We want a reception and serving robot for hotels and restaurants: a friendly hourglass figure with a head and two arms that hold out a tray, and a touch screen, start and stop buttons and a battery gauge on its body. We sell about 150 a year through dealers. They lay the track, train the staff and do the repairs on site with hand tools, so battery, motors, boards and controls have to come out without taking the body apart.

It follows our magnetic floor strip (30 mm wide, 1.2 mm thick) round a loop, with RFID tags at the stops. It carries 10 kg on the tray at 0.4 m/s or more, through an eight-hour shift, on 24 V and our 29 V, 5 A charger. The tray sits 800 to 1,000 mm up, lifts out for washing, and has a flat floor of at least 250 x 180 mm. Staff use the screen standing, so put it between 950 and 1,200 mm. Keep it under 700 mm wide, 1,550 mm tall and 60 kg. Floors are hard and often freshly mopped, with edges up to 3 mm and ramps up to 1 in 20. Drinks will get spilled on it.

Guests come first. It has to notice what stands ahead, from the floor up to the tray, and stop before touching it. If the power fails it must stop within 150 mm and stay put, even on a ramp. Somebody will lean on it: 80 N at shoulder height, about a metre up, from any side, must not topple it. And when it's dead in a doorway, one person should be able to wheel it away with no tools and no more than 40 N.

**Design reasoning**

## What the tray and the guests ask

The mass budget is 47 kg. Thick low plates could bring it to 52 kg, so I size for the heavier robot: about 510 N empty and 610 N laden. Three cases decide the base:

- 10 kg held out 300 mm ahead of the axis.
- 80 N at the shoulder, 1,031 mm up.
- A 3 mm edge under a loaded front castor.

## Six wheels under a round skirt

| Layout | Result |
|---|---|
| Two fixed drive wheels, one castor | The empty robot balances almost over the axle, and the tray moves that point 48 mm forward (98 x 300 / 610). A single castor in front or behind leaves the other end unsupported. |
| Two fixed drive wheels, four castors | Stable, but a dip in the floor can lift a drive wheel. |
| **Two sprung drive wheels, four castors** | The castors set the height, and the springs keep both wheels gripping. |

The drive wheels are 440 mm apart on the centre line, so the robot turns on the spot. Castors sit at 201 mm ahead and 152 mm behind. With the tray full, the front pair carries about 258 N and the rear pair keeps 98 N. The battery stands low at the back, on a 10 mm steel plate that also works against the tray.

Six acetal skids, 8 mm off the floor, and two rear feet, 6 mm off it, reach further out than the wheels and castors to the front, back and sides. With the castors trailing, a push in any of these directions leans the robot onto them within 5 degrees. Backward it then takes 510 N x (245 - 29) mm / 1,031 mm = 107 N to overturn it, with the centre of gravity estimated at 333 mm.

## Grip, torque and brakes

Each wheel hangs on a bent steel swing arm. Its spring gives 2.1 N/mm x 22 mm = 46 N. The lever of 198 to 110 mm makes that 83 N at the wheel, and the unit's own weight brings it to about 126 N. The pivot is only 50 mm above the floor and 110 mm ahead of the axle, so forward pull adds 0.45 of itself to the wheel load. At a friction of 0.5 the pair pushes 163 N; at 0.3, on a wet floor, 87 N.

| Case, laden | Thrust | Torque per wheel |
|---|---|---|
| Start at 0.5 m/s² up 1 in 20 | 31 + 30 + 12 N rolling = 73 N | 2.7 N m, and about 1 N m for the rotors |
| Front castors over 3 mm | 258 N x 0.54 = 139 N at most | 5.2 N m |
| Motor and gearhead, rated | – | 0.191 x 50 x 0.86 = 8.2 N m |

At 60 rpm the 150 mm wheels run at 0.47 m/s. The hub sits straight on the gearhead's shaft: 163 N of wheel load and 81 N of thrust combine to 182 N, against a rating of 400 N. The tread's middle stands 30 mm out from the gearhead's face, and turning adds side load, so bearing life is to be tested.

Electric braking disappears with the supply, so each motor has a spring-applied brake that gives 5 N m at the wheel. The two make 133 N. About half of that slows the rotors, which leaves 1.1 m/s² and a stop in 0.10 m. A latching knob in the skirt opens both brakes by Bowden cable, and its switch keeps the drives off.

## A mast carries the load, not the shells

Load-bearing shells would save the frame, but formed walls thin out locally and their seams are glued. Instead, a 30 x 30 x 2 mm steel tube rises from three plates on pillars to a shoulder beam. Just above the gussets it sees 80 N x 566 mm + 100 N x 300 mm = 75 N m. Over about 1,815 mm³ that is 41 MPa. Pushed from the side, where it has no gussets, it sees about 45 MPa at its foot.

Flat 4 mm steel brackets inside the arms carry two aluminium bars and the tray's cradle. With all 100 N on one arm at the front bar, the bracket sees about 40 MPa at its first slot. Shoulders and neck are bolted, since nothing in the brief asks them to move.

## Spills at the waist, controls at the back

The skirt ends in an upstand that rises 20 mm inside the torso and stays 5 mm clear of it. Spills run down the waist ring and off the sloping skirt, and the shells never bear on each other.

The tray blocks the front, so screen, buttons and gauge go on the back. The 5 inch panel is centred 1,074 mm up and faces 17 degrees upward, towards a standing user.

## Seeing ahead

Eight ultrasonic sensors look forward: three low, three at knee height and two under the tray. They are set to reach 700 mm ahead of the skirt, which is about 520 mm ahead of the hands. Their outputs are normally closed, so a broken lead stops the robot. A safety edge round 140 degrees of the skirt's front opens at 20 N. It shares the drive relay's coil circuit with the stop button and the brake release.

## How the pieces are made at 150 a year

Hand-laid laminate would suit the shells but takes long lay-up for every half. Injection moulds of this size are hard to justify for 150 sets. Vacuum forming needs one simple raised tool per half.

| Pieces | Material | Process and what it asks |
|---|---|---|
| Skirt, torso, head, arm covers, tray | ABS | Vacuum-formed; no undercuts, so body and arms are made in halves |
| Shell ribs, lugs | ABS | Routed from plate, so they can be cemented |
| Bottom and battery plates, swing arms, arm brackets | S235 | Laser-cut, some bent; zinc-plated |
| Mast, beam, neck | S235 tube | Sawn, welded, painted |
| Upper decks, cradle | 5052 aluminium | Laser-cut, bent where needed |
| Pillars, guide rods | 11SMnPb30 | Turned from bright bar |
| Hubs, shoulder flanges | 6061 aluminium | Turned |
| Tyres | Natural rubber | Vulcanised on the hub |
| Speaker and head mounts, sonar pod | PA12 | Powder-printed; no tooling for odd shapes |

Motors, gearheads, castors, battery, drivers, sensors and panel are bought.

## Cables, assembly and repair

Motor and brake leads rise in a bow that follows the swing arm. One loom climbs the mast to controls, head and tray sensors. Boards, drivers and battery have keyed plugs; leads on the fuse rail end in its terminals.

The base and mast are built first, and the skirt is lowered over them. The torso with its arms is completed on the bench, set on two dowels on the mast and bolted through the neck opening. The head follows. Drivers, drive units and battery then go in from below.

They come out the same way with every shell in place. The main board and fuses are behind a front hatch, the controls' nuts and plugs behind a chest cover, and the face board behind the visor.

## Check against the brief

| Target | Verdict |
|---|---|
| Under 700 wide, 1,550 tall | Met: 614 and 1,403 mm |
| Under 60 kg | 47 kg budgeted, about 52 kg with the thick plates; to be weighed |
| 10 kg on the tray | Stresses are low in mast and arm brackets, 45 and 40 MPa against a yield of 235 MPa; cradle, tray and sway of the 3 mm decks to be tested |
| Tray height and floor | Met: 908 mm up, about 301 x 201 mm flat |
| Screen height | Met: 1,074 mm |
| 0.4 m/s | 0.47 m/s uncapped; the cap leaves 0.40 m/s and nothing to spare, so to be tested laden |
| Eight hours, 24 V | 480 Wh / 57 W = 8.4 h when new, but 6.7 h at 80% capacity: **missed with age** until the pack grows to about 24 Ah; the draw is an estimate, and ageing is to be tested |
| 29 V, 5 A charger | Met: about 4 h for 20 Ah |
| 3 mm edges | Met dry, at a friction of 0.5 (163 N of thrust against 139 N); **missed wet** from rest (87 N) |
| 1 in 20 ramps | Met: skids use 6.2 of their 8 mm; locked wet tyres hold 67 N against 30 N |
| 80 N push | About 92 N estimated at 52 kg with castors turned the worst way, but 92 x 47 / 52 = 83 N at 47 kg; to be tested at the weighed mass, with ballast low in the base if it falls short |
| Stop within 150 mm without power | 100 mm calculated on the level and about 130 mm down a dry ramp; on a wet ramp the tyres slip, and from 0.47 m/s it may take up to 190 mm, a likely miss. So the controller must cap the speed at 0.40 m/s (not in the model yet): 190 x (0.40 / 0.47)² = 138 mm, which leaves the brakes 0.03 s to close; to be tested |
| Notice what is ahead; follow strip and tags | **Missed in bends** until the two outward sensors are added; the rest to be tested, and the bends with them. Straight ahead, 520 mm of view less a 190 mm stop leaves 330 mm for sensors and brakes to respond |
| Wheel away with 40 N | About 25 N estimated on the level; to be tested. **Missed over a 3 mm door edge**: the empty robot's front castors ask 127 N x 0.54 = 69 N, and 160 mm ones still 36 N on top of the 25 N, so such doors need the ramp strip |
| Repair with the body in place | Access provided for every unit, but from below only on a stand, which is still to be designed with a safe way to lift 52 kg on to it; reach to the buttons' nuts past the mast's cap to be tested |
| Tray out for washing; spills | Tray met; the open speaker holes need a waterproof membrane; that and the seals round the controls to be tested |

Besides the battery's ageing, three weak spots remain. Nothing senses the sides or rear, so the robot only drives forward round its loop. In bends its hands still swing sideways, so two more ultrasonic sensors must look outward beside them, and count only in bends, or every door frame would stop the robot; their angle and reach are to be worked out from the tightest bend. From about 33 N at the shoulder it leans visibly before its skids catch it. The small castors make it a robot for flat floors, and a wet 3 mm edge needs a ramp strip. To do without, except in doorways, they would have to grow from 50 to about 160 mm (258 N x 0.28 + 12 N rolling = 84 N, close enough to 87 N to need a test) under a taller base: will the buyer take strips?

Open points, not yet in the model that follows:

- Outward sensors: they hold up release.
- Strips, or larger castors with strips only in doorways: holds up release too, since the brief's floors are often mopped and have such edges, and larger castors change the base.
- Speed cap, larger battery pack, service stand and speaker membrane: to be settled before release.

design.py (build123d, millimetres) builds the pieces and their assembly, and ends with product, the parts list, where each made piece names the folder of its shop programs. Part 1 of 4:

FILE: design.py
"""Hourglass serving robot: two sprung drive wheels and four castors under a bell skirt, a mast that carries torso
arms, tray and head, and the controls on its back. z is up, the back looks toward -y, and it travels toward +y."""
import functools
import math

from build123d import *


# ---------------------------------------------------------------- sizes: shells
# The raised tools shape the inside, where ribs, lugs and seats are cemented. The outside is sanded to its line, and what passes
# a wall grips up to 6. Walls run from 2.3 (head 1.7) to the sheet's thickness, and are drawn at their mean
WALL, HEAD_WALL = 4, 3
BOND, SEAM = 0.1, 0.16  # glue lines: behind a shell, and between two halves
COAT = 0.06  # paint under a screw's head
RIB_T, RIB_W = 10, 14  # ribs behind the seams
SKIRT_RIB, TORSO_RIB, HEAD_RIB_GAP = (80, 615), (700, 965), 120  # from and to which height, and the gap at the neck
RING_Z, WAIST_GAP = 646, 4  # the ring is bonded on the torso; the gap under it drains, and takes up the shells' tolerance
HEM_Z, SKIRT_TOP, SKIRT_EDGE, SKIRT_SLOPE = 40, RING_Z - WAIST_GAP, 13, 8  # the top falls outward from under the ring
SKIRT = [(240, 15), (274, HEM_Z), (299, 75), (307, 130), (289, 220), (247, 350), (187, 500), (124, RING_Z), (117, 662)]  # radius, height
RING_D, RING_BORE, RING_H, RING_LEAD = 216, 203, 34, 4  # cut from VU200 PVC pipe
RING_LAND = 3  # its drip edge
RING_FOOT = RING_LAND * math.tan(math.radians(SKIRT_SLOPE))
SPIGOT_R, TORSO_END = RING_BORE / 2 - BOND, 664  # the torso ends inside the waist ring
UPSTAND_R, UPSTAND_ROOT, SKIRT_END = 92, 4, 684  # the skirt ends 20 up inside the torso and 5 clear of it, so that spills run off outside
TORSO = [  # height, half width, depth of the back, depth of the front
    (664, 95, 96, 96), (684, 107, 106, 106), (760, 153, 132, 132), (860, 199, 152, 152), (960, 219, 161, 160),
    (1030, 218, 158, 153), (1075, 208, 146, 135), (1115, 184, 129, 106), (1140, 157, 108, 76), (1150, 143, 97, 61)]
TORSO_TOP, TORSO_EDGE, COLLAR_BLEND = 1138, 15, 10
TOP_DRAFT = 3  # the flat top falls away from the seam
COLLAR = [(1129, 136, 85, 69), (1138, 124, 75, 63), (1145, 94, 63, 57), (1148, 50, 44, 44)]
NECK_R, NECK_PLAY, NECK_TOP, NECK_END = 46, 1, 1149.5, 1138  # the head's neck stands in the collar
HEAD_Z, HEAD_W, HEAD_D, HEAD_UP, HEAD_DOWN, HEAD_FULL = 1281, 330, 290, 122, 134, 2.25
SHOULDER_Z, BOSS_D, BOSS_X = 1031, 112, 221
DRUM_D, DRUM_X, DRUM_L, DRUM_EDGE, DRUM_LIP = 120, 222, 60, 5, 3

# ---------------------------------------------------------------- sizes: controls on the back
PANEL_Z, PANEL_Y, PANEL_TILT = 1074, -148, 17  # middle of the seat under the bezel
BEZEL, PICTURE, PANEL_LAMP, PANEL_PLUG = (150, 94, 4.5), (108, 65), (60, -11), (-30, -20)
PANEL_CASE, PANEL_CUT, PANEL_CLIP_Y = (132, 74, 34), (133, 73.5), 26  # the cut-out of a 5 inch panel, as seen along y
GASKET_T, GASKET_SET = 1.5, 1  # the panel's foam gasket, free and squeezed
JACK_AT, JACK_L, CLIP_DEPTH, CLIP_L = 3, 25, 22, 10  # the clips with their screws, beside the case and behind the bezel
PANEL_CUT_Z = PANEL_Z - WALL / 2 * math.sin(math.radians(PANEL_TILT))
PAD, PAD_R, PAD_EDGE, PAD_FLANK, PAD_BLEND = (156, 96), 14, 16, 33, 8  # the low mound that gives the bezel a flat seat
BUTTON_X, BUTTON_Z, BUTTON_D, BUTTON_HOLE, BUTTON_HEAD = 36, 1004, 19, 19.5, 22  # M19 x 1 lit buttons
BUTTON_LAMP, PLUNGER_D, BUTTON_L = 18, 9, 30  # a lit ring between the metal rim and the plunger
METER_L, METER_GRIP = 20, (4.6, 7.6)  # its ears wedge behind a wall anywhere between these depths
METER_Z, METER, METER_CUT = 962, (48, 29), (45.5, 26.5)  # cut-out of a 48 x 29 panel meter
CUT_R = 2  # corners that the router leaves in both cut-outs
EYE_Z, EYE_D, EYE_RIM = 1372, 20, 0.8  # dark face of the hand sensor

# ---------------------------------------------------------------- sizes: the front, all
VISOR_Y, VISOR_T, VISOR_PLAY, VISOR_CUT, VISOR_SCREW = 105, 2.5, 0.15, (190, 130, 55), (42, 75)
HATCH_Z, HATCH, HATCH_T, HATCH_SCREW = 340, (232, 390, 36), 3, (107, 130)
HATCH_CUT_Z, HATCH_CUT = 335, (196, 330, 24)  # from just above the low sonars to above the main board
CHEST_Z, CHEST, CHEST_CUT, CHEST_SCREW = 1012, (240, 170, 40), (204, 134, 24), (111, 42)
SEAL_W, SEAL_T, SEAL_SET, COVER_INSERT = 6, 3, 2, 6  # foam tape under hatch and chest cover, free and squeezed; the inserts stand as proud
COVER_FACE = SEAL_SET + HATCH_T
BARREL_D, BARREL_HOLE, BARREL_L, BARREL_Z = 18, 18.5, 50, 130  # M18 x 1 sensors, charge socket and brake release
SONAR_STEP = 15  # 400 ahead, the 30 degree cones overlap and span the skirt
SONAR_ANGLES = (-SONAR_STEP, 0, SONAR_STEP)  # from straight ahead toward +x
KNEE_Z, KNEE_HOLE = 555, 23  # a second, level row sees seats and knees; its barrels pass the leaning wall aslant
POD, POD_R, POD_BACK_R = (124, 32), 173, 148  # its pod, and the flats under its collars and nuts
SOCKET_ANGLE, SOCKET_Z = 28, 200  # the charge socket lies right of the hatch, and the brake release left of it
EDGE_Z, EDGE, EDGE_SPAN, EDGE_HOLE = 95, (16, 24), 140, 10  # the safety edge: how deep and high, over which angle, and the hole for its plug
SPEAKER_Z, SPEAKER_Y, SPEAKER, SPEAKER_PITCH, GRILLE_D, GRILLE_PITCH = 1025, 132, 57, 47, 4, 8
SPEAKER_L = 25

# ---------------------------------------------------------------- sizes: arms and tray
ARM_X, ARM_WALL, ARM_TIP, ARM_ROOT = 247, 2.5, 4, 40  # the covers begin inside the drum
ARM_POST, DRUM_POST = 14, 20  # M4 standoffs that hold the covers and the drum
ARM_W = 18.7  # half the width at the standoffs
ELBOW_Y, ELBOW_Z, ELBOW_D, ELBOW_L, ELBOW_DRAFT = 230, 894, 78, 44, 4
ELBOW_DROP = ELBOW_Z - SHOULDER_Z
UPPER_L, UPPER_ANGLE = math.hypot(ELBOW_Y, ELBOW_DROP), math.degrees(math.atan2(ELBOW_DROP, ELBOW_Y))
UPPER_ARM = [(0, 17, 38), (UPPER_L / 2, ARM_W, 34), (UPPER_L, 16, 29)]  # along the limb, half width, half height
FOREARM = [(0, 15, 30), (45, 17.5, 31), (90, ARM_W, 29), (135, 17, 24), (170, 17, 31), (205, 16, 34), (232, 13.5, 28), (255, 8.5, 14)]
THUMB = [(0, 9, 12), (25, 10, 12), (45, 8, 10), (55, 6.5, 7.5)]
THUMB_ROOT, THUMB_ANGLE = 160, 40
DRUM_BORE, DRUM_END, DRUM_SLOT, DRUM_SCREW_AT, DRUM_SCREWS = 110.5, 4, (19, 38.5), 15, (-60, 60)
BRACKET_W, BRACKET_TIP, WRIST, BRACKET_END = 40, 28, 110, 190
TRAY_Y, TRAY, TRAY_R, TRAY_FLARE, TRAY_WALL = 300, (345, 245, 20), 30, 30, 2.5
BAR_HOLE = (18, 18, 2)
BAR, BAR_Y, CRADLE_X, CRADLE_LIP, CRADLE_TONGUE, CRADLE_EAR, TRAY_PLAY = 16, 70, 185, 16, 60, 30, 1
TRAY_SONAR, SONAR_TAB = (135, 96, -30), 34  # from the cradle's middle; 400 ahead of the hands, two cones span both hands from 740 to 1000 high
CRADLE_Z, TRAY_LEAD_Z = ELBOW_Z + BAR / 2, 868

# ---------------------------------------------------------------- sizes: frame, all
STEEL_T, ALU_T, THIN_T, FLANGE_T = 4, 3, 2, 8  # sheet; bends have an inside radius of one thickness
BASE_Z, BASE_T, BASE_R = 71, 8, 265
EDGE_BREAK = 0.3  # chamfer on the cut edges of bottom plate, battery plate and tray cradle, which are drawn square
FLOOR_Z = BASE_Z + BASE_T
PILLAR_D, PILLAR_L, LOWER_PILLAR, UPPER_PILLAR = 16, 148, (114, 143), (100, 100)
TAP_DEPTH, CORE_PAST = 18, 4  # blind threads, and their core holes beyond them
MID_Z, MID_R, MID_FRONT = FLOOR_Z + PILLAR_L, 225, 195  # cut back in front, so that a hand passes down to the low sonars
DECK_Z = MID_Z + ALU_T
TOP_Z, TOP_R, TOP_FRONT = DECK_Z + PILLAR_L, 165, 116
LUG_R, LUG_T, LUG_H, LUG_HOLE, LUG_ANGLES = 250, 20, 48, (7, 12), (30, 150, 235, 305)
TUBE, TUBE_WALL, TUBE_R = 30, 2, 4  # EN 10219 square tube
FOOT, FOOT_SCREW, GUSSET = 156, 65, (52, 80)
MAST_Z = TOP_Z + ALU_T + STEEL_T
CAP_Z = SHOULDER_Z - TUBE / 2 - FLANGE_T
CAP, NECK_FOOT, BEAM_BOLT = (120, 40), (82, 36), 30
CAP_DOWEL, CAP_DOWEL_X, CAP_DOWEL_HOLE = (6, 16), 50, 6.2  # ISO 2338; two of them square the beam on the mast
SLEEVE_D, SLEEVE_BORE, SLEEVE_L, SLEEVE_HOLE = 16, 8.5, TUBE - TUBE_WALL, 16.5
END_PLATE_D, ARM_BOLT, PILOT_D, PILOT_L = 70, 24, 20, 3.5
BEAM_L = 2 * (BOSS_X - FLANGE_T)
SEAT_D, SEAT_BORE, SEAT_L, SEAT_SCREW = BOSS_D - 2 * (WALL + BOND), 77, 22, 45
SEAT_DOWEL, SEAT_DOWEL_AT = (4, 10), 6  # ISO 2338; through the torso's boss, it clocks a seat and sets its depth
FLANGE_D, FLANGE_RIM, FLANGE_BORE, POST_THREAD = 110, 4, 14, 10
FLANGE_L = ARM_X - STEEL_T / 2 - BOSS_X
POST_Z, POST_TOP, POST_SCREWS = SHOULDER_Z + TUBE / 2 + STEEL_T, 1290, (1252, 1276)
POST_BOSS_D, POST_BOSS_HOLE, POST_BOSS_THREAD, WELD_CHAMFER = 12, 12.2, 14, 1.5
MOUNT, MOUNT_PLAY, MOUNT_CABLE_Y, MOUNT_CABLE_D = 38, 0.6, -29.5, 19
FACE_BOARD, FACE_HOLE, FACE_Y, FACE_WEB, FACE_PLUG = (150, 80), (68, 33), 76, 48, (30, 33)

# ---------------------------------------------------------------- sizes: running gear, all
WHEEL_D, WHEEL_W, TRACK, RIM_D = 150, 36, 440, 130  # wheels and castors stand as far out as the hem allows
AXLE_Z = WHEEL_D / 2
GEAR, GEAR_L, GEAR_X, GEAR_OFFSET, GEAR_PCD, GEAR_PILOT, MOTOR_L = 80, 46, TRACK / 2 - 30, 13, 94, 40, 62  # 80 mm frame gearmotor
GEAR_BOLT, GEAR_THREAD = GEAR_PCD / 2 * math.sqrt(0.5), 16
MOTOR_FLANGE, MOTOR_SHAFT, MOTOR_FLAT, PINION_D, PINION_L, PINION_TO = 10, 8, 3, 12, 16, -26
SHAFT_D, SHAFT_L, KEY, KEY_L, KEY_AT, KEYWAY_TO = 15, 35, 5, 25, 7, 9.8  # DIN 6885 key 5 x 5 x 25
RATIO, MOTOR_RPM, MOTOR_TORQUE, GEAR_EFFICIENCY = 50, 3000, 0.191, 0.86
BRAKE_D, BRAKE_L, GLAND_AT = 60, 30, 16
LEVER_R, LEVER_T, LEVER_W, LEVER_STUD, LEVER_EAR = 45, 3, 8, 8, (24, 6)  # a brake's release lever; the ears for its sheath: how far aside, how far out
RELEASE_L, RELEASE_ROD, RELEASE_PULL, KNOB = 70, 8, 12, (32, 18)  # the pull control that works both levers
SHEATH_D, WIRE_D = 5, 1.5  # its Bowden cables
SHEATH_SAG = 30  # the left brake lies nearly in line with the control, so its sheath hangs low enough to follow the wheel's droop
LEVER_SWING = math.degrees(RELEASE_PULL / LEVER_R)
MOTOR_END = GEAR_X - GEAR_L - MOTOR_L
CHEEK_X, SHAFT_STEP = GEAR_X + STEEL_T, 3
HUB_X = GEAR_X + SHAFT_STEP  # the hub bears on the shaft's shoulder, and the gearhead's own two bearings carry the wheel
RIM_AT = TRACK / 2 - WHEEL_W / 2 - HUB_X  # along the hub, from its nose
HUB_NECK, HUB_WEB, HUB_POCKET, TYRE_KEY = 31, SHAFT_L - SHAFT_STEP + 1, 118, (6, 2)
HUB_HOLE, HUB_HOLE_AT, HUB_WASHER_D = 25, 39, 36
PIVOT_Y, PIVOT_Z, PIVOT_D, NOSE_R, SWING = 110, 50, 10, 13, 5  # the pivot lies low, so that a wheel's pull adds only 0.45 of itself to its load
INNER_CHEEK_X, WEB_X, WEB_Y, WEB_Z, CHEEK_Y = 98, 136, 76, 133, 46
TAIL_W, TAIL_STEP, TAIL_Y = 46, -58, -112
WINDOW_PLAY = 6  # round a drive unit, which goes in and out through the bottom plate
BUSH_D, BUSH_L, BUSH_FLANGE, BUSH_RIM, BUSH_GRIP, END_PLAY = 14, 8, 20, 2, 0.04, 0.5
SUPPORT_X = (INNER_CHEEK_X + CHEEK_X) / 2
SUPPORT_SPAN = CHEEK_X - INNER_CHEEK_X + 2 * (BUSH_RIM + END_PLAY + STEEL_T)
SUPPORT_W, SUPPORT_SCREW = 44, (22, 11)
PIN_HEAD, PIN_PLAY, CLIP_GROOVE = (16, 3), 0.04, (8, 1.1)  # DIN 6799 size 8
PIN_GROOVE_AT = SUPPORT_SPAN + END_PLAY
PIN_L = PIN_GROOVE_AT + 4
SPRING_X, SPRING_Y, ROD_D, ROD_L = WEB_X + TAIL_W / 2, -88, 10, 180
ROD_Z = MID_Z - ROD_L
# 2.1 N/mm. With its own weight a wheel presses 126 N, which leaves 260 N on the castors; laden, the rear pair keeps 98 N.
SPRING_D, SPRING_WIRE, SPRING_COILS, SPRING_FREE = 40, 3.2, 10, 162
CUP_D, CUP_T, CUP_SPIGOT, CUP_H, CUP_BORE, CUP_HOLE, CUP_FOOT = 44, 3, 33, 9, 22, 27, 3
CUP_PILOT = CUP_HOLE - 0.3
CUP_Z = 84
SPRING_L = MID_Z - CUP_Z - CUP_T
DROOP_STOP, BUMP_STOP, BUFFER_BORE = (36, 14), (25, 116), 9.7  # the buffers grip the rod
FRONT_CASTOR, REAR_CASTOR = (100, 201), (160, -152)  # far forward under the tray, and wide of the battery
CASTOR_D, CASTOR_TRAIL, CASTOR_PLATE, CASTOR_SCREW = 50, 20, (70, 58, 3), (28, 22)
# Six skids and two feet stand clear of the floor under the hem. From 33 N at the shoulder the robot leans against its springs, and within
# 5 degrees it lands on them; to overturn it takes 120 N laden and 100 N empty, a fifth of its weight (92 N with the castors turned inward).
SKID_GAP, SKID_T, SKID_ROOT, SKID_L, SKID_TOE, SKID_HEEL, SKID_RAMP, SKID_EDGE = 8, 20, 38, 84, 26, 24, 4, 4
SKID_SCREWS, SKID_THREAD = (9, 28), 20  # from its inner end; their depth
SKID_ANGLES, SIDE_SKID = (11, 43), (202, -120, 55)  # from straight ahead; x, y and heading of the one behind a wheel
REAR_FOOT, REAR_FOOT_D, REAR_FOOT_GAP, REAR_FOOT_EDGE, REAR_FOOT_WEB, REAR_FOOT_BORE = (44, -234), 25, 6, 2, 10, 13
WASHER_D, WASHER_BORE, WASHER_T = 12, 6.4, 1.6  # ISO 7089 M6

# ---------------------------------------------------------------- sizes: electrics, all
BATTERY, BATTERY_Y, MAT_T, MAT_SET, BATTERY_PLUG, BATTERY_PLUG_H = (180, 130, 110), -155, 3, 2, (32, 50), 12
BATTERY_TOP = BASE_Z + MAT_SET + BATTERY[2]
BATTERY_PLATE, BATTERY_SCREW, BATTERY_WINDOW = (208, 180), (70, 80), (200, 138)  # the pack comes out downward on its plate
BATTERY_PLATE_T = 10  # it carries the rear feet, and weighs against the tray
BATTERY_PLATE_Z = BASE_Z - BATTERY_PLATE_T
REAR_FOOT_L = BATTERY_PLATE_Z - REAR_FOOT_GAP
STRAP_W, STRAP_SCREW, STRAP_LIP = 30, 77, 16
GUIDE_Y, READER_Y = 100, 172  # where the brackets of guide bar and tag reader hang
SENSOR_Z, SENSOR_SCREW, SENSOR_BRACKET, BRACKET_SCREW = 35, 35, (100, 36), 22
DRIVER, DRIVER_AT, DRIVER_SCREW, DRIVER_PORT_Z = (96, 60, 32), (49, -152), 44, 24  # under the middle plate, reached through the battery's well
DRIVER_PORTS = {"signals": -24, "motor": 0, "supply": 24}
RAIL_Y, RAIL_L, RAIL_SCREW, RAIL_W, RAIL_H = 170, 170, 77, 35, 7.5  # EN 60715 top-hat rail
RAIL_X = {"minus": -62, "fuse": -40, "breaker": -18, "plus": 4, "logic": 26, "relay": 52}
DEVICE_L, DEVICE_PORT_Z, DEVICE_H = 80, 28, 48
BOARD, BOARD_T, BOARD_CORNER, STANDOFF_L, PLUG_H = (150, 100), 1.6, 3, 10, 10
BOARD_HOLES = [(-70, -45), (70, -45), (70, 45), (-70, 45), (0, -30), (0, 30)]
BOARD_WALL_Y, BOARD_Z, BOARD_MARGIN = 122, TOP_Z + 62, 3  # the main board faces the hatch, on a flange that is bent up from the top plate
PLUG_SERIES = {  # JST: pitch, width beyond the end pins, depth, height of the header, height with its plug in, amperes
    "PH": (2, 3.9, 4.5, 6, 8, 2), "VH": (3.96, 3.9, 8.5, 10.9, 16.5, 10), "XA": (2.5, 5, 6.4, 7.6, PLUG_H, 3), "XH": (2.5, 4.9, 5.8, 7, PLUG_H, 3)}
PLUGS = {  # on the main board: series and poles, x, y, turn. Only leads with the same pin-out share a kind; VH and XA latch.
    "supply": ("VH2", -54, 43, 0), "coil": ("XH2", -41, 43, 0), "guide": ("XH4", -25, 43, 0), "tag": ("XH4", -9, 43, 0),
    "sonar 1": ("PH5", 9, 43, 0), "sonar 2": ("PH5", 23, 43, 0), "sonar 3": ("PH5", 37, 43, 0), "charger": ("XA3", 51, 43, 0),
    "speaker": ("PH2", -52, -43, 0), "face": ("PH6", -30, -43, 0), "hand": ("XH3", -10, -43, 0), "sonar 4": ("PH5", 3, -43, 0),
    "sonar 5": ("PH5", 16, -43, 0), "sonar 6": ("PH5", 29, -43, 0), "sonar 7": ("PH5", 42, -43, 0), "sonar 8": ("PH5", 55, -43, 0),
    "power": ("XH5", -68, 27, 90), "stop": ("XA4", -68, 10, 90), "panel": ("PH4", -68, -7, 90), "meter": ("PH3", -68, -22, 90),
    "right drive": ("XH6", 68, -28, 90), "left drive": ("XH6", 68, -7, 90), "release": ("XA2", 68, 10, 90), "edge": ("XA2", 68, 22, 90)}
SUPPLY_PIN_HOLE = 1.7  # for the posts of the JST VH header
GROMMET, SMALL_GROMMET = 28, 20  # their holes; a driver's plug passes the large one, a sensor's plug the small one
BASE_GROMMETS = [(0, 40), (0, 120)]
MID_GROMMETS = [(-DRIVER_AT[0], -72), (DRIVER_AT[0], -72), (-51, 74), (6, 80)]  # left driver, right driver, battery, sensors
LOOM_X, LOOM_Z, TIE_HEIGHTS = -TUBE / 2 - 6.5, 508, (570, 820)

SCREW_HEAD = {3: (5.5, 2.5), 4: (7, 3), 5: (8.5, 4), 6: (10, 5), 8: (13, 6)}  # ISO 4762: across, key
CLEAR = {3: 3.4, 4: 4.5, 5: 5.5, 6: 6.6, 8: 9}
TAP_DRILL = {3: 2.5, 4: 3.3, 5: 4.2, 6: 5, 8: 6.8}
CLINCH = {4: (5.4, 7.9, 2), 6: (8.7, 11, 4)}  # hole, body, height
STANDOFF_HOLE, STANDOFF_THREAD, STANDOFF_STUD = 4.2, 9, 8

ON = (Align.CENTER, Align.CENTER, Align.MIN)
UNDER = (Align.CENTER, Align.CENTER, Align.MAX)
BACK, FRONT = -1, 1
SIDES = (-1, 1)  # left, right


# ---------------------------------------------------------------- helpers
def four(x, y):
    return [(-x, -y), (x, -y), (x, y), (-x, y)]


def round_of(radius, start=0):
    return [(radius * math.cos(math.radians(start + 90 * k)), radius * math.sin(math.radians(start + 90 * k))) for k in range(4)]


def heading(angle):
    """The level way at an angle from straight ahead toward +x."""
    return Vector(0, 1, 0).rotate(Axis.Z, -angle)


def facing(point, way, x_dir=None):
    """The place of a piece whose z points along way."""
    return Location(Plane(point, x_dir=x_dir, z_dir=way))


def corners_at(sketch, *points):
    return [sketch.vertices().sort_by_distance(p)[0] for p in points]


def strip(points, thickness):
    """The section of bent sheet: points run along one face, and the metal lies to their left."""
    line = [Vector(*p) for p in points]
    lefts = [(b - a).normalized().rotate(Axis.Z, 90) for a, b in zip(line, line[1:])]
    other = [p + (a + b) / (1 + a.dot(b)) * thickness for p, a, b in zip(line, lefts[:1] + lefts, lefts + lefts[-1:])]
    with BuildSketch() as section:
        Polygon(*line, *other[::-1], align=None)
        for k in range(1, len(line) - 1):
            inner, outer = (other[k], line[k]) if lefts[k - 1].cross(lefts[k]).Z > 0 else (line[k], other[k])
            fillet(corners_at(section, inner), thickness)
            fillet(corners_at(section, outer), 2 * thickness)
    return section.sketch


def turned(*points):
    """A body of revolution about z, from the corners (radius, z) of its half section."""
    with BuildPart() as body:
        with BuildSketch(Plane.XZ):
            Polygon(*points, align=None)
        revolve(axis=Axis.Z)
    return body.part


def bores(points, d, plane=Plane.XY, depth=None):
    """Drills the piece in hand at points of a plane, right through or to a depth behind it."""
    with BuildSketch(plane) as circles:
        with Locations(*points):
            Circle(d / 2)
    extrude(circles.sketch, -(depth or 600), both=depth is None, mode=Mode.SUBTRACT)


def blind_tap(d, depth):
    """The room of a tapped hole that runs down from z = 0, with its deeper core hole and the drill's point."""
    core = TAP_DRILL[d] / 2
    return turned((0, 0), (d / 2, 0), (d / 2, -depth), (core, -depth), (core, -depth - CORE_PAST), (0, -depth - CORE_PAST - 0.6 * core))


def spot(body, start, toward):
    """The plane that touches a body where a ray from inside leaves it; its z points out, its y up."""
    point, normal = max(body.find_intersection_points(Axis(start, toward)), key=lambda hit: hit[0].dot(Vector(toward)))
    return Plane(point, x_dir=Vector(0, 0, 1).cross(normal), z_dir=normal)


def rounded_window(width, height, radius, z):
    """A prism along y from the seam forward."""
    with BuildPart() as prism:
        with BuildSketch(Plane.XZ):
            with Locations((0, z)):
                RectangleRounded(width, height, radius)
        extrude(amount=-400)
    return prism.part


def pins(planes, d, depth=8):
    """Holes square to a shell, one at each plane."""
    with BuildPart() as holes:
        for plane in planes:
            with BuildSketch(plane.offset(-depth), plane, plane.offset(depth)):
                Circle(d / 2)
            loft()
    return holes.part


# ---------------------------------------------------------------- bodies that the shells are cut from
# With a wall they give the room inside; past lengthens their open ends.
def inset(line, by, count):
    """Points along a curve, moved to its left."""
    return [line @ (k / count) + (line % (k / count)).rotate(Axis.Z, 90) * by for k in range(count + 1)]


def half_turn(section, side):
    with BuildPart() as body:
        with BuildSketch(Plane.XZ if side == FRONT else Plane.XZ.rotated((0, 0, 180))):
            add(section)
        revolve(axis=Axis.Z, revolution_arc=180)
    return body.part


@functools.cache
def skirt_section(wall=0.0, past=0):
    line = inset(Edge.make_spline([Vector(*p) for p in SKIRT]), wall, 20)
    top = Plane((RING_D / 2, SKIRT_TOP), z_dir=Vector(0, 1).rotate(Axis.Z, -SKIRT_SLOPE)).offset(-wall)
    with BuildSketch() as section:
        with BuildLine():
            Spline(line)
            Polyline(line[-1], (0, line[-1].Y), (0, line[0].Y), line[0])
        make_face()
        split(bisect_by=top, keep=Keep.BOTTOM)
        fillet(corners_at(section, SKIRT[-2]), max(SKIRT_EDGE - wall, 1))
        with Locations((0, HEM_Z - past)):
            Rectangle(400, SKIRT_END, align=Align.MIN, mode=Mode.INTERSECT)
        with Locations((0, SKIRT_END + past)):
            Rectangle(UPSTAND_R - wall, 90 + 2 * past, align=(Align.MIN, Align.MAX))
        fillet(corners_at(section, (UPSTAND_R - wall, SKIRT_TOP - wall)), max(UPSTAND_ROOT + wall, 1))
    return section.sketch


@functools.cache
def skirt_body(side, wall=0.0, past=0):
    return half_turn(skirt_section(wall, past), side)


def oval(rows, side, wall, count):
    """A loft through level ellipses on the smooth line through rows."""
    line = Edge.make_spline([Vector(row[1], row[2 if side == BACK else 3], row[0]) for row in rows])
    with BuildPart() as body:
        for k in range(count + 1):
            at, way = line @ (k / count), line % (k / count)
            slopes = way.X / way.Z, way.Y / way.Z
            rise = wall * sum(slopes) / math.hypot(2, sum(slopes))
            wide, deep = (size - wall * math.hypot(1, s) + s * rise for size, s in zip((at.X, at.Y), slopes))
            with BuildSketch(Plane.XY.offset(at.Z + rise)):
                Ellipse(wide, deep)
        loft()
    return body.part


@functools.cache
def chest_body(side, wall=0.0):
    """The torso without its top, shoulders and spigot."""
    return oval(TORSO, side, wall, 26)


PANEL_SEAT = Plane((0, PANEL_Y, PANEL_Z), x_dir=(1, 0, 0), z_dir=Vector(0, -1, 0).rotate(Axis.X, -PANEL_TILT))


def panel_pad(wall):
    """The mound under the touch panel."""
    flank = math.radians(PAD_FLANK)
    with BuildPart() as pad:
        for depth in (wall, 38):
            grow = depth * math.tan(flank) - wall / math.cos(flank)
            with BuildSketch(PANEL_SEAT.offset(-depth)):
                RectangleRounded(PAD[0] + 2 * grow, PAD[1] + 2 * grow, PAD_R + grow)
        loft(ruled=True)
        fillet(pad.faces().sort_by(Axis(PANEL_SEAT.origin, PANEL_SEAT.z_dir))[-1].edges(), PAD_EDGE - wall)
    return pad.part


@functools.cache
def torso_body(side, wall=0.0, past=0):
    top = Plane((0, 0, TORSO_TOP), z_dir=Vector(0, 0, 1).rotate(Axis.X, -side * TOP_DRAFT)).offset(-wall)
    with BuildPart() as body:
        add(chest_body(side, wall))
        split(bisect_by=top, keep=Keep.BOTTOM)
        fillet(body.faces().sort_by(Axis.Z)[-1].edges(), TORSO_EDGE - wall)
        if side == BACK:
            add(panel_pad(wall))
            fillet(body.edges(Select.NEW), PAD_BLEND + wall)
        add(oval(COLLAR, side, wall, 8))
        fillet(body.edges(Select.NEW), COLLAR_BLEND + wall)
        split(bisect_by=Plane.XY.offset(TORSO_END + 6), keep=Keep.TOP)
        with Locations((0, 0, TORSO_END - past)):
            Cylinder(SPIGOT_R - wall, 40 + past, align=ON)
        with Locations((0, 0, NECK_TOP + past)):
            Cylinder(NECK_R + NECK_PLAY + WALL - wall, 25 + past, align=UNDER)
        with Locations((0, 0, SHOULDER_Z)):
            Cylinder(BOSS_D / 2 - wall, 2 * (BOSS_X - BOND + past), rotation=(0, 90, 0))
        split(bisect_by=Plane.XZ, keep=Keep.TOP if side == BACK else Keep.BOTTOM)
    return body.part


@functools.cache
def head_section(wall=0.0):
    full = lambda v: math.copysign(abs(round(v, 9)) ** (2 / HEAD_FULL), v)
    turns = [math.radians(15 * k) for k in range(-6, 7)]
    outline = [Vector(HEAD_W / 2 * full(math.cos(t)), HEAD_Z + (HEAD_UP if t > 0 else HEAD_DOWN) * full(math.sin(t))) for t in turns]
    ends = [Vector(1, 0), Vector(-1, 0)]
    line = inset(Edge.make_spline(outline, tangents=ends, scale=False), wall, 24)
    with BuildSketch() as section:
        with BuildLine():
            Spline(line, tangents=ends, tangent_scalars=(1, 1))
            Line(line[-1], line[0])
        make_face()
    return section.sketch


@functools.cache
def head_body(side, wall=0.0, past=0):
    with BuildPart() as body:
        add(half_turn(head_section(wall), side))
        scale(by=(1, (HEAD_D - 2 * wall) / (HEAD_W - 2 * wall), 1), about=(0, 0, 0))
        with Locations((0, 0, NECK_END - past)):
            Cylinder(NECK_R - wall, 40 + past, arc_size=180, rotation=(0, 0, 90 - 90 * side), align=(Align.CENTER, Align.MIN, Align.MIN))
    return body.part


def limb(rows, wall, tip=False):
    """Ellipses along x, with their width along z; a tip is shut and rounded."""
    with BuildPart() as body:
        add(oval(rows, BACK, wall, 2 * len(rows)))
        if tip:
            split(bisect_by=Plane.XY.offset(rows[-1][0] - 1 - wall), keep=Keep.BOTTOM)
            fillet(body.faces().sort_by(Axis.Z)[-1].edges(), ARM_TIP - wall)
    return Plane((0, 0, 0), x_dir=(0, 0, 1), z_dir=(1, 0, 0)) * body.part


# An arm's pieces lie flat: x runs from the shoulder's axis to the elbow, and z = 0 is the middle of the arm.
ELBOW = Pos(UPPER_L, 0) * Rot(0, 0, -UPPER_ANGLE)  # x along the forearm
ARM_POSTS = [(UPPER_ARM[1][0], 0), tuple((ELBOW * Pos(FOREARM[2][0], 0)).position)[:2]]
BAR_PLACES = [ELBOW * Pos(TRAY_Y - ELBOW_Y + end * BAR_Y, 0) for end in (BACK, FRONT)]


@functools.cache
def arm_body(side, wall=0.0, past=0):
    """Upper arm, elbow, forearm, hand and thumb, above the seam (1) or below it (-1)."""
    with BuildPart() as elbow:
        with BuildSketch():
            with Locations(ELBOW):
                Circle(ELBOW_D / 2 - wall)
        extrude(amount=side * (ELBOW_L / 2 - wall), taper=ELBOW_DRAFT)
        fillet(elbow.faces().sort_by(Axis.Z)[-(side > 0)].edges(), 6 - wall)
    with BuildPart() as body:
        add(limb(UPPER_ARM, wall))
        add(ELBOW * limb(FOREARM, wall, True))
        add(ELBOW * Pos(THUMB_ROOT, 12) * Rot(0, 0, THUMB_ANGLE) * limb(THUMB, wall, True))
        split(bisect_by=Plane.XY, keep=Keep.TOP if side > 0 else Keep.BOTTOM)
        add(elbow.part)
        split(bisect_by=Plane.YZ.offset(ARM_ROOT - past), keep=Keep.TOP)
    return body.part


@functools.cache
def tray_body(wall=0.0, past=0):
    flare = math.tan(math.radians(TRAY_FLARE))
    with BuildPart() as body:
        for z in (wall, TRAY[2] + past):
            back = (TRAY[2] - z) * flare + wall * math.hypot(1, flare)
            with BuildSketch(Plane.XY.offset(z)):
                RectangleRounded(TRAY[0] - 2 * back, TRAY[1] - 2 * back, TRAY_R - back)
        loft(ruled=True)
        fillet(body.faces().sort_by(Axis.Z)[0].edges(), 8 - wall)
    return body.part


# ---------------------------------------------------------------- places on the shells
@functools.cache
def on_skirt(angle, z=BARREL_Z, depth=0.0):
    """Outside the place where a level ray is at that depth in the wall."""
    return spot(skirt_body(FRONT, depth), heading(angle) + (0, 0, z), heading(angle)).offset(depth)


def barrel_spots():
    """The low sonars, the charge socket and the brake release."""
    return [on_skirt(angle) for angle in SONAR_ANGLES] + [on_skirt(angle, SOCKET_Z) for angle in (SOCKET_ANGLE, -SOCKET_ANGLE)]


def knee_holes():
    return [on_skirt(angle, KNEE_Z, WALL / 2) for angle in SONAR_ANGLES]


def knee_spots(radius=POD_R):
    return [radial(90 - angle, radius, KNEE_Z) for angle in SONAR_ANGLES]


@functools.cache
def on_shell(body, side, x, z):
    return spot(body(side), (x, side * 10, z), (0, side, 0))


def hatch_place():
    return on_shell(skirt_body, FRONT, 0, HATCH_Z)


def hatch_spots():
    return [on_shell(skirt_body, FRONT, x, HATCH_CUT_Z + z) for x, z in four(*HATCH_SCREW) + both(HATCH_SCREW[0], 0)]


def chest_place():
    return on_shell(torso_body, FRONT, 0, CHEST_Z)


def chest_spots():
    return [on_shell(torso_body, FRONT, x, CHEST_Z + z) for x, z in four(*CHEST_SCREW)]


def tray_lead_spot():
    return on_shell(torso_body, FRONT, 0, TRAY_LEAD_Z)


def seat_dowel_spots():
    """On the bosses of the shoulders, beside the upper arms."""
    return [Plane(place) for place in shoulders(BOSS_X, [radial(0, BOSS_D / 2, -SEAT_DOWEL_AT).location])]


def visor_spots():
    return [on_shell(head_body, FRONT, x, HEAD_Z + z) for x, z in four(*VISOR_SCREW)]


def button_spots():
    return [on_shell(torso_body, BACK, side * BUTTON_X, BUTTON_Z) for side in SIDES]


def eye_spot():
    return on_shell(head_body, BACK, 0, EYE_Z)


def grille_spots():
    middle = on_shell(torso_body, FRONT, 0, SPEAKER_Z).offset(COVER_FACE)
    grid = [(GRILLE_PITCH * (i + j / 2), GRILLE_PITCH * j * math.sqrt(0.75)) for i in range(-2, 3) for j in range(-2, 3) if abs(i + j) < 3]
    return [middle.shift_origin(middle.from_local_coords(p)) for p in grid]


# ---------------------------------------------------------------- shells
def half_shell(body, side, wall, seam=Plane.XZ):
    """A body less the room inside it, trimmed back from the seam by the glue line."""
    with BuildPart() as shell:
        add(body(side))
        add(body(side, wall, 10), mode=Mode.SUBTRACT)
        with Locations(seam):
            Box(1200, 3000, SEAM, mode=Mode.SUBTRACT)
    return shell.part


def make_skirt_back():
    return half_shell(skirt_body, BACK, WALL)


def make_skirt_front():
    with BuildPart() as shell:
        add(half_shell(skirt_body, FRONT, WALL))
        add(rounded_window(*HATCH_CUT, HATCH_CUT_Z), mode=Mode.SUBTRACT)
        add(pins(hatch_spots(), 5), mode=Mode.SUBTRACT)  # M4 heat-set inserts
        add(pins(barrel_spots(), BARREL_HOLE), mode=Mode.SUBTRACT)
        add(pins(knee_holes(), KNEE_HOLE), mode=Mode.SUBTRACT)
        add(pins([on_skirt(0, EDGE_Z)], EDGE_HOLE), mode=Mode.SUBTRACT)
    return shell.part


def pod_block():
    """Reaches through the skirt's wall, with a flat at each end of each of its three bores."""
    with BuildPart() as block:
        with BuildSketch(Plane.XY.offset(KNEE_Z)):
            for radius, mode in ((POD_R, Mode.ADD), (POD_BACK_R, Mode.SUBTRACT)):
                RegularPolygon(radius, 360 // SONAR_STEP, major_radius=False, rotation=SONAR_STEP / 2, mode=mode)
        extrude(amount=POD[1], both=True)
        add(rounded_window(*POD, POD[1] / 2 - 2, KNEE_Z), mode=Mode.INTERSECT)
        for plane in knee_spots():
            bores([(0, 0)], BARREL_HOLE, plane, POD_R - POD_BACK_R)
    return block.part


def make_sonar_pod():
    """Bonded on the skirt, it seats the knee sonars level"""
    with BuildPart() as pod:
        add(pod_block())
        add(skirt_body(FRONT, -BOND), mode=Mode.SUBTRACT)
    return pod.part


def make_pod_backing():
    """Bonded behind the wall, under the nuts of the knee sonars"""
    with BuildPart() as backing:
        add(pod_block())
        add(skirt_body(FRONT, WALL + BOND), mode=Mode.INTERSECT)
    return backing.part


def service_cover(body, place, size, *holes):
    """A patch that stands off a shell by its seal; z = 0 touches the shell at its middle."""
    with BuildPart() as cover:
        with BuildSketch():
            RectangleRounded(*size)
        extrude(amount=60, both=True)
        add(place.to_local_coords(body(FRONT, -COVER_FACE)), mode=Mode.INTERSECT)
        for room in (body(FRONT, -SEAL_SET), *holes):
            add(place.to_local_coords(room), mode=Mode.SUBTRACT)
    return cover.part


def make_hatch():
    """Covers the way to main board, breaker and fuses, and to the nuts and plugs of all that the skirt carries"""
    return service_cover(skirt_body, hatch_place(), HATCH, pins(hatch_spots(), CLEAR[4]))


def make_chest_cover():
    """Carries the speaker, and covers the way to the screws, nuts and plugs of the controls"""
    return service_cover(chest_body, chest_place(), CHEST, pins(chest_spots(), CLEAR[4]), pins(grille_spots(), GRILLE_D))


def cover_seal(body, cut, z):
    """Foam tape round an opening, at its free thickness"""
    wide, high, radius = cut
    with BuildPart() as tape:
        add(rounded_window(wide + 2 * SEAL_W, high + 2 * SEAL_W, radius + SEAL_W, z))
        add(rounded_window(*cut, z), mode=Mode.SUBTRACT)
        add(body(FRONT, -SEAL_T), mode=Mode.INTERSECT)
        add(body(FRONT), mode=Mode.SUBTRACT)
    return tape.part


def rib(section, low, high, start=60):
    """A flat rib whose outer edge follows a section between two heights."""
    with BuildPart() as part:
        with BuildSketch():
            add(section(BOND))
            add(section(BOND + RIB_W), mode=Mode.SUBTRACT)
            with Locations((start, low)):
                Rectangle(400, high - low, align=Align.MIN, mode=Mode.INTERSECT)
        extrude(amount=RIB_T)
    return part.part


def make_skirt_rib():
    return rib(lambda more: skirt_section(WALL + more), *SKIRT_RIB)


def make_torso_rib():
    def section(more):
        line = inset(Edge.make_spline([Vector(row[1], row[0]) for row in TORSO[:-2]]), WALL + more, 24)
        with BuildSketch() as sketch:
            with BuildLine():
                Spline(line)
                Polyline(line[-1], (0, line[-1].Y), (0, line[0].Y), line[0])
            make_face()
        return sketch.sketch
    return rib(section, *TORSO_RIB)


def make_head_rib():
    with BuildPart() as part:
        add(rib(lambda more: head_section(HEAD_WALL + more), NECK_END, HEAD_Z + HEAD_UP, start=0))
        mirror(about=Plane.YZ)
        Box(HEAD_RIB_GAP, HEAD_Z, RIB_T, align=(Align.CENTER, Align.MIN, Align.MIN), mode=Mode.SUBTRACT)
    return part.part


def make_skirt_lug():
    """Cemented inside the skirt; stands on the bottom plate and takes a screw from below"""
    inner, sag = LUG_R - 12, 0.15
    with BuildPart() as lug:
        with BuildSketch():
            Polygon((inner, FLOOR_Z), (320, FLOOR_Z), (320, FLOOR_Z + LUG_H), (294, FLOOR_Z + LUG_H), (inner, FLOOR_Z + 18), align=None)
            add(skirt_section(WALL + BOND + sag), mode=Mode.INTERSECT)
        extrude(amount=LUG_T)
        bores([(LUG_R, LUG_T / 2)], LUG_HOLE[0], Plane.XZ.offset(-FLOOR_Z), LUG_HOLE[1])  # M6 heat-set insert
    return lug.part


def make_waist_ring():
    outer, inner = RING_D / 2, RING_BORE / 2
    return turned((inner, RING_LEAD + 1), (outer - RING_LAND, RING_FOOT), (outer, 0), (outer, RING_H), (inner + RING_LEAD, RING_H), (inner, RING_H - 2 * RING_LEAD))


def make_torso_back():
    with BuildPart() as shell:
        add(half_shell(torso_body, BACK, WALL))
        with BuildSketch(Plane.XZ.offset(60)):
            with Locations((0, PANEL_CUT_Z)):
                RectangleRounded(*PANEL_CUT, CUT_R)
            with Locations((0, METER_Z)):
                RectangleRounded(*METER_CUT, CUT_R)
        extrude(amount=120, mode=Mode.SUBTRACT)
        add(pins(button_spots(), BUTTON_HOLE), mode=Mode.SUBTRACT)
    return shell.part


def make_torso_front():
    with BuildPart() as shell:
        add(half_shell(torso_body, FRONT, WALL))
        add(rounded_window(*CHEST_CUT, CHEST_Z), mode=Mode.SUBTRACT)
        add(pins(chest_spots(), 5), mode=Mode.SUBTRACT)  # M4 heat-set inserts
        add(pins([tray_lead_spot()], SMALL_GROMMET), mode=Mode.SUBTRACT)
        add(pins(seat_dowel_spots(), SEAT_DOWEL[0] + BOND), mode=Mode.SUBTRACT)
    return shell.part


def make_shoulder_seat():
    """Cemented into a shoulder of the torso; its inserts take the shoulder flange"""
    with BuildPart() as seat:
        Cylinder(SEAT_D / 2, SEAT_L, align=UNDER)
        Hole(SEAT_BORE / 2)
        chamfer(seat.edges().filter_by(GeomType.CIRCLE).group_by(Axis.Z)[-1], 0.5)
        bores(round_of(SEAT_SCREW, 45), 7)  # M6 heat-set inserts
        bores([(0, 0)], SEAT_DOWEL[0] + BOND, radial(0, BOSS_D / 2, -SEAT_DOWEL_AT), BOSS_D / 2)
    return seat.part


def make_speaker_mount():
    """A duct bonded behind the speaker holes"""
    with BuildPart() as mount:
        with BuildSketch(Plane.XZ.offset(-SPEAKER_Y)):
            with Locations((0, SPEAKER_Z)):
                RectangleRounded(SPEAKER + 2, SPEAKER + 2, 6)
                Circle(25, mode=Mode.SUBTRACT)
        extrude(amount=-60)
        add(chest_body(FRONT, BOND - SEAL_SET), mode=Mode.INTERSECT)
        bores([(x, SPEAKER_Z + z) for x, z in four(SPEAKER_PITCH / 2, SPEAKER_PITCH / 2)], 2.3, Plane.XZ.offset(-SPEAKER_Y), 9)
    return mount.part


def make_head_back():
    with BuildPart() as shell:
        add(half_shell(head_body, BACK, HEAD_WALL))
        add(pins([eye_spot()], BARREL_HOLE), mode=Mode.SUBTRACT)
    return shell.part


def make_head_front():
    with BuildPart() as shell:
        add(half_shell(head_body, FRONT, HEAD_WALL))
        add(rounded_window(*VISOR_CUT, HEAD_Z), mode=Mode.SUBTRACT)
        add(pins(visor_spots(), 4), mode=Mode.SUBTRACT)  # M3 heat-set inserts
    return shell.part


def make_visor():
    """Smoked face over the lamps of eyes and mouth"""
    with BuildPart() as visor:
        add(head_body(FRONT, -VISOR_PLAY - VISOR_T))
        split(bisect_by=Plane.XZ.offset(-VISOR_Y), keep=Keep.BOTTOM)
        add(head_body(FRONT, -VISOR_PLAY), mode=Mode.SUBTRACT)
        add(pins(visor_spots(), CLEAR[3]), mode=Mode.SUBTRACT)
    return visor.part


def make_head_mount():
    """Bonded in the head's neck; its socket slips over the neck post and stops on it"""
    plug, socket = NECK_R - HEAD_WALL - BOND, TUBE + MOUNT_PLAY
    with BuildPart() as mount:
        with Locations((0, 0, NECK_END)):
            Cylinder(plug, 18, align=ON)
        with Locations((0, 0, NECK_END + 4)):
            Cylinder(plug - 3, 18, align=ON, mode=Mode.SUBTRACT)
        with BuildSketch(Plane.XZ):
            Polygon((-plug + 1, NECK_END + 2), (plug - 1, NECK_END + 2), (plug - 1, NECK_END + 18), (0, NECK_END + 110), (-plug + 1, NECK_END + 18), align=None)
        extrude(amount=2, both=True)
        with BuildSketch(Plane.XY.offset(NECK_END)):
            RectangleRounded(MOUNT, MOUNT, 5)
        extrude(amount=POST_TOP + 4 - NECK_END)
        with BuildSketch(Plane.XY.offset(NECK_END)):
            with Locations((0, BOND - MOUNT_PLAY / 2)):  # its front wall lies against the post
                RectangleRounded(socket, socket, 3)
        extrude(amount=POST_TOP - NECK_END, mode=Mode.SUBTRACT)
        chamfer(mount.faces().sort_by(Axis.Z)[0].inner_wires()[0].edges(), 1)
        bores([(0, z) for z in POST_SCREWS], CLEAR[5], Plane.XZ, MOUNT)
        bores([(0, MOUNT_CABLE_Y)], MOUNT_CABLE_D, Plane.XY.offset(NECK_END + 4), 4)
    return mount.part


def arm_cover(side, inner):
    """One half of an arm, screwed to the standoffs on the bracket; an inner one lets the tray's bars through."""
    with BuildPart() as cover:
        add(half_shell(arm_body, side, ARM_WALL, Plane.XY))
        add(pins([Plane((x, y, side * ARM_W)) for x, y in ARM_POSTS], CLEAR[4]), mode=Mode.SUBTRACT)
        if inner:
            with BuildSketch():
                with Locations(*BAR_PLACES):
                    RectangleRounded(*BAR_HOLE)
            extrude(amount=side * ELBOW_L, mode=Mode.SUBTRACT)
    return cover.part


def make_left_outer_cover():
    return arm_cover(-1, False)


def make_left_inner_cover():
    return arm_cover(1, True)


def make_right_outer_cover():
    return arm_cover(1, False)


def make_right_inner_cover():
    return arm_cover(-1, True)


def radial(angle, radius, z):
    """On a cylinder about z, pointing outward."""
    out = Vector(1, 0, 0).rotate(Axis.Z, angle)
    return Plane(out * radius + (0, 0, z), x_dir=(0, 0, 1), z_dir=out)

def drum_slot(past=0):
    """Seen along the upper arm: x across it, y along the drum from its mouth."""
    deep, wide = DRUM_SLOT
    with BuildSketch() as slot:
        with Locations((0, ARM_X - DRUM_X)):
            Ellipse(wide, deep)
            Rectangle(2 * wide, ARM_X - DRUM_X + past, align=(Align.CENTER, Align.MAX))
    return slot.sketch


def make_shoulder_drum():
    """Slips over the shoulder flange."""
    with BuildPart() as drum:
        Cylinder(DRUM_D / 2, DRUM_L, align=ON)
        fillet(drum.faces().sort_by(Axis.Z)[-1].edges(), DRUM_EDGE)
        fillet(drum.faces().sort_by(Axis.Z)[0].edges(), DRUM_LIP)
        Cylinder(DRUM_BORE / 2, DRUM_L - DRUM_END, align=ON, mode=Mode.SUBTRACT)
        chamfer(drum.faces().sort_by(Axis.Z)[0].inner_wires()[0].edges(), 0.5)
        with BuildSketch(Plane.YZ.offset(DRUM_D / 4)):
            add(drum_slot())
        extrude(amount=DRUM_D / 2, mode=Mode.SUBTRACT)
        for angle in DRUM_SCREWS:
            bores([(0, 0)], CLEAR[4], radial(angle, DRUM_D / 2 + 1, DRUM_SCREW_AT), 10)
    return drum.part


def make_tray():
    with BuildPart() as tray:
        add(tray_body())
        add(tray_body(TRAY_WALL, 1), mode=Mode.SUBTRACT)
    return tray.part


# ---------------------------------------------------------------- frame
def both(x, y):
    return [(side * x, y) for side in SIDES]


SUPPORT_HOLES = [(side * SUPPORT_X + x, PIVOT_Y + y) for side in SIDES for x, y in four(*SUPPORT_SCREW)]
CASTORS = both(*FRONT_CASTOR) + both(*REAR_CASTOR)
CASTOR_HOLES = [(cx + x, cy + y) for cx, cy in CASTORS for x, y in four(*CASTOR_SCREW)]
BATTERY_HOLES = [(x, BATTERY_Y + y) for x, y in four(*BATTERY_SCREW)]
STRAP_HOLES = [(0, end * STRAP_SCREW) for end in (BACK, FRONT)]
BRACKET_HOLES = [p for y in (GUIDE_Y, READER_Y) for p in both(SENSOR_SCREW, y - BRACKET_SCREW)]
LUG_HOLES = [tuple(Vector(LUG_R, 0).rotate(Axis.Z, angle))[:2] for angle in LUG_ANGLES]
DRIVER_NUTS = [(side * DRIVER_AT[0] + x, y) for side in SIDES for x, y in both(DRIVER_SCREW, DRIVER_AT[1])]
RAIL_NUTS = both(RAIL_SCREW, RAIL_Y)
DECK_NUTS = DRIVER_NUTS + RAIL_NUTS
SKIDS = [(heading(side * angle) * (BASE_R - SKID_ROOT), side * angle) for angle in SKID_ANGLES for side in SIDES]  # inner end, heading
SKIDS += [(Vector(side * SIDE_SKID[0], SIDE_SKID[1]), side * SIDE_SKID[2]) for side in SIDES]
SKID_HOLES = [tuple(root + heading(angle) * at)[:2] for root, angle in SKIDS for at in SKID_SCREWS]
REAR_FOOT_HOLES = both(REAR_FOOT[0], REAR_FOOT[1] - BATTERY_Y)
BOARD_WALL = Plane((0, BOARD_WALL_Y, BOARD_Z), x_dir=(1, 0, 0), z_dir=(0, 1, 0))  # the back of the top plate's flange; y runs down
BOARD_FACE = BOARD_WALL.offset(STANDOFF_L + BOARD_T)
BOARD_SEATS = [(x, BOARD_Z - TOP_Z - y) for x, y in BOARD_HOLES]


def make_bottom_plate():
    brake, cheek, tail = (x - WINDOW_PLAY for x in (MOTOR_END - BRAKE_L - LEVER_EAR[1], INNER_CHEEK_X, WEB_X))
    wheel, motor, front = (size + WINDOW_PLAY for size in ((TRACK + WHEEL_W) / 2, GEAR / 2, WEB_Y))
    with BuildSketch() as window:  # for a drive unit
        Polygon((brake, -motor), (tail, -motor), (tail, TAIL_Y - WINDOW_PLAY), (GEAR_X, TAIL_Y - WINDOW_PLAY), (GEAR_X, -front), (wheel, -front),
                (wheel, front), (cheek, front), (cheek, motor), (brake, motor), align=None)
        fillet(window.vertices(), 12)
        mirror(about=Plane.YZ)
    with BuildSketch() as well:  # for the battery and the feet of its strap
        with Locations((0, BATTERY_Y)):
            Rectangle(*BATTERY_WINDOW)
            Rectangle(STRAP_W + 8, 2 * STRAP_SCREW + 20)
        fillet(well.vertices(), 4)
    with BuildPart() as plate:
        with BuildSketch():
            Circle(BASE_R)
            add([window.sketch, well.sketch], mode=Mode.SUBTRACT)
        extrude(amount=BASE_T)
        bores(four(*LOWER_PILLAR), CLEAR[8])
        bores(LUG_HOLES + SKID_HOLES, CLEAR[6])
        bores(SUPPORT_HOLES + CASTOR_HOLES + BATTERY_HOLES + BRACKET_HOLES, 6)  # M6
        bores(BASE_GROMMETS, SMALL_GROMMET)
    return plate.part


def make_middle_plate():
    with BuildPart() as plate:
        Cylinder(MID_R, ALU_T, align=ON)
        split(bisect_by=Plane.XZ.offset(-MID_FRONT))
        bores(four(*LOWER_PILLAR) + four(*UPPER_PILLAR), CLEAR[8])
        bores(both(SPRING_X, SPRING_Y), CLEAR[6])
        bores(DECK_NUTS, CLINCH[4][0])
        bores(MID_GROMMETS, GROMMET)
    return plate.part


def make_top_plate():
    """Carries the mast, and the main board on the flange at its front."""
    front, top = BOARD_WALL_Y + ALU_T, BOARD_Z - TOP_Z + BOARD[1] / 2 + BOARD_MARGIN
    with BuildPart() as plate:
        Cylinder(TOP_R, ALU_T, align=ON)
        split(bisect_by=Plane.XZ.offset(-TOP_FRONT))
        with BuildSketch(Plane.YZ):
            add(strip([(0, 0), (front, 0), (front, top)], ALU_T))
        extrude(amount=BOARD[0] / 2 + BOARD_MARGIN, both=True)
        bores(BOARD_SEATS, STANDOFF_HOLE, Plane.XZ)
        bores(four(*UPPER_PILLAR), CLEAR[8])
        bores(four(FOOT_SCREW, FOOT_SCREW), CLINCH[6][0])
    return plate.part


def post(d, length, thread):
    """A round bar, tapped at both ends."""
    with BuildPart() as part:
        Cylinder(d / 2, length, align=ON)
        chamfer(part.edges().filter_by(GeomType.CIRCLE), 0.5)
        with Locations(Pos(0, 0, length), Rot(180, 0, 0)):
            add(blind_tap(thread, TAP_DEPTH), mode=Mode.SUBTRACT)
    return part.part


def make_pillar():
    return post(PILLAR_D, PILLAR_L, 8)


def make_guide_rod():
    """Hangs from the middle plate through spring and swing arm, and carries both buffers."""
    return post(ROD_D, ROD_L, 6)


def square_tube(length):
    with BuildPart() as tube:
        with BuildSketch():
            RectangleRounded(TUBE, TUBE, TUBE_R)
            RectangleRounded(TUBE - 2 * TUBE_WALL, TUBE - 2 * TUBE_WALL, TUBE_R - TUBE_WALL, mode=Mode.SUBTRACT)
        extrude(amount=length)
    return tube.part


def make_mast():
    return square_tube(CAP_Z - MAST_Z)


def make_mast_foot():
    with BuildPart() as foot:
        with BuildSketch():
            RectangleRounded(FOOT, FOOT, 13)
        extrude(amount=STEEL_T)
        bores(four(FOOT_SCREW, FOOT_SCREW), CLEAR[6])
        bores([(0, 0)], 8)  # vents the tube
    return foot.part


def make_gusset():
    wide, high = GUSSET
    with BuildPart() as gusset:
        with BuildSketch():
            Polygon((8, 0), (wide, 0), (wide, 8), (8, high), (0, high), (0, 8), align=None)
        extrude(amount=STEEL_T)
    return gusset.part


def make_mast_cap():
    with BuildPart() as cap:
        with BuildSketch():
            RectangleRounded(*CAP, 6)
        extrude(amount=FLANGE_T)
        bores(both(BEAM_BOLT, 0), 8)  # M8
        bores(both(CAP_DOWEL_X, 0), CAP_DOWEL[0])  # reamed
    return cap.part


def make_shoulder_beam():
    with BuildPart() as beam:
        add(square_tube(BEAM_L))
        points = [(0, BEAM_L / 2 + side * BEAM_BOLT) for side in SIDES]
        bores(points, CLEAR[8], Plane.XZ)
        bores(points, SLEEVE_HOLE, Plane.XZ, TUBE)  # the upper wall lets the sleeves in
        bores([(0, BEAM_L / 2 + side * CAP_DOWEL_X) for side in SIDES], CAP_DOWEL_HOLE, Plane.XZ.offset(TUBE), TUBE)  # in the lower wall
    return beam.part


def make_beam_sleeve():
    """Keeps a bolt from crushing the beam."""
    with BuildPart() as sleeve:
        Cylinder(SLEEVE_D / 2, SLEEVE_L, align=ON)
        chamfer(sleeve.edges().filter_by(GeomType.CIRCLE), 0.3)
        Hole(SLEEVE_BORE / 2)
    return sleeve.part


def make_end_plate():
    with BuildPart() as plate:
        Cylinder(END_PLATE_D / 2, FLANGE_T, align=ON)
        bores([(0, 0)], PILOT_D + 0.3)
        bores(round_of(ARM_BOLT), 6)  # M6
    return plate.part


def drum_posts():
    return [radial(angle, END_PLATE_D / 2, DRUM_X + DRUM_SCREW_AT - BOSS_X) for angle in DRUM_SCREWS]


def make_shoulder_flange():
    """Between beam and arm bracket, with a pilot into each; its rim holds the torso and centres the drum."""
    bore, pilot, body, rim, top = FLANGE_BORE / 2, PILOT_D / 2, END_PLATE_D / 2, FLANGE_D / 2, FLANGE_L + PILOT_L
    with BuildPart() as flange:
        add(turned((bore, -PILOT_L), (pilot - 0.5, -PILOT_L), (pilot, 0.5 - PILOT_L), (pilot, 0), (rim, 0), (rim, FLANGE_RIM - 1), (rim - 1, FLANGE_RIM),
                   (body, FLANGE_RIM), (body, FLANGE_L), (pilot, FLANGE_L), (pilot, top - 0.5), (pilot - 0.5, top), (bore, top)))
        bores(round_of(ARM_BOLT) + round_of(SEAT_SCREW, 45), CLEAR[6])
        with Locations(*drum_posts()):
            add(blind_tap(4, POST_THREAD), mode=Mode.SUBTRACT)
    return flange.part


def make_arm_bracket():
    """Carries the tray's bars, and the covers on two pairs of standoffs."""
    root, tip = BRACKET_W / 2, BRACKET_TIP / 2
    with BuildPart() as bracket:
        with BuildSketch():
            Circle(END_PLATE_D / 2)
            Rectangle(UPPER_L, BRACKET_W, align=(Align.MIN, Align.CENTER))
            with Locations(ELBOW):
                Circle(root + 6)
                Polygon((0, -root), (WRIST, -tip), (BRACKET_END, -tip), (BRACKET_END, tip), (WRIST, tip), (0, root), align=None)
            with Locations((0.32 * UPPER_L, 0), (0.7 * UPPER_L, 0)):
                SlotOverall(64, 14, mode=Mode.SUBTRACT)
        extrude(amount=STEEL_T)
        bores([(0, 0)], PILOT_D + 0.3)
        bores(round_of(ARM_BOLT), CLEAR[6])
        bores(ARM_POSTS, CLEAR[4])
        bores(BAR_PLACES, CLEAR[8])
    return bracket.part


BAR_L = 2 * ARM_X - STEEL_T


def make_tray_bar():
    with BuildPart() as bar:
        Box(BAR_L, BAR, BAR)
        with Locations(*[facing((side * BAR_L / 2, 0, 0), (side, 0, 0)) for side in SIDES]):
            add(blind_tap(8, TAP_DEPTH), mode=Mode.SUBTRACT)
        bores(both(CRADLE_X, 0), 5)  # M5
    return bar.part


def make_tray_cradle():
    """Four lips keep the tray in place; it lifts out for washing. Two tabs under the front edge hold the upper sonars."""
    sonar_x, sonar_y, sonar_z = TRAY_SONAR
    reach = [size / 2 - (TRAY[2] - CRADLE_LIP + ALU_T) * math.tan(math.radians(TRAY_FLARE)) + TRAY_PLAY + ALU_T for size in TRAY[:2]]
    with BuildPart() as cradle:
        with BuildSketch(Plane.YZ.offset(sonar_x)):
            add(strip([(sonar_y, sonar_z - SONAR_TAB / 2), (sonar_y, ALU_T), (BAR_Y, ALU_T)], ALU_T))
        extrude(amount=SONAR_TAB / 2, both=True)
        fillet(cradle.edges().filter_by(Axis.Y).group_by(Axis.Z)[0], 10)
        bores([(sonar_x, sonar_z)], BARREL_HOLE, Plane.XZ)
        mirror(about=Plane.YZ)
        for plane, end in zip((Plane.XZ, Plane.YZ), reach):
            with BuildSketch(plane):
                add(strip([(-end, CRADLE_LIP), (-end, 0), (end, 0), (end, CRADLE_LIP)], ALU_T))
            extrude(amount=CRADLE_TONGUE / 2, both=True)
        with BuildSketch():
            Rectangle(2 * reach[0] - 40, 2 * BAR_Y)
            with Locations((0, BAR_Y), (0, -BAR_Y)):
                SlotOverall(2 * CRADLE_X + CRADLE_EAR, CRADLE_EAR)
        extrude(amount=ALU_T)
        with BuildSketch():
            with Locations(*both(80, 0)):
                RectangleRounded(100, 70, 12)
        extrude(amount=ALU_T, mode=Mode.SUBTRACT)
        bores(four(CRADLE_X, BAR_Y), CLEAR[5])
    return cradle.part
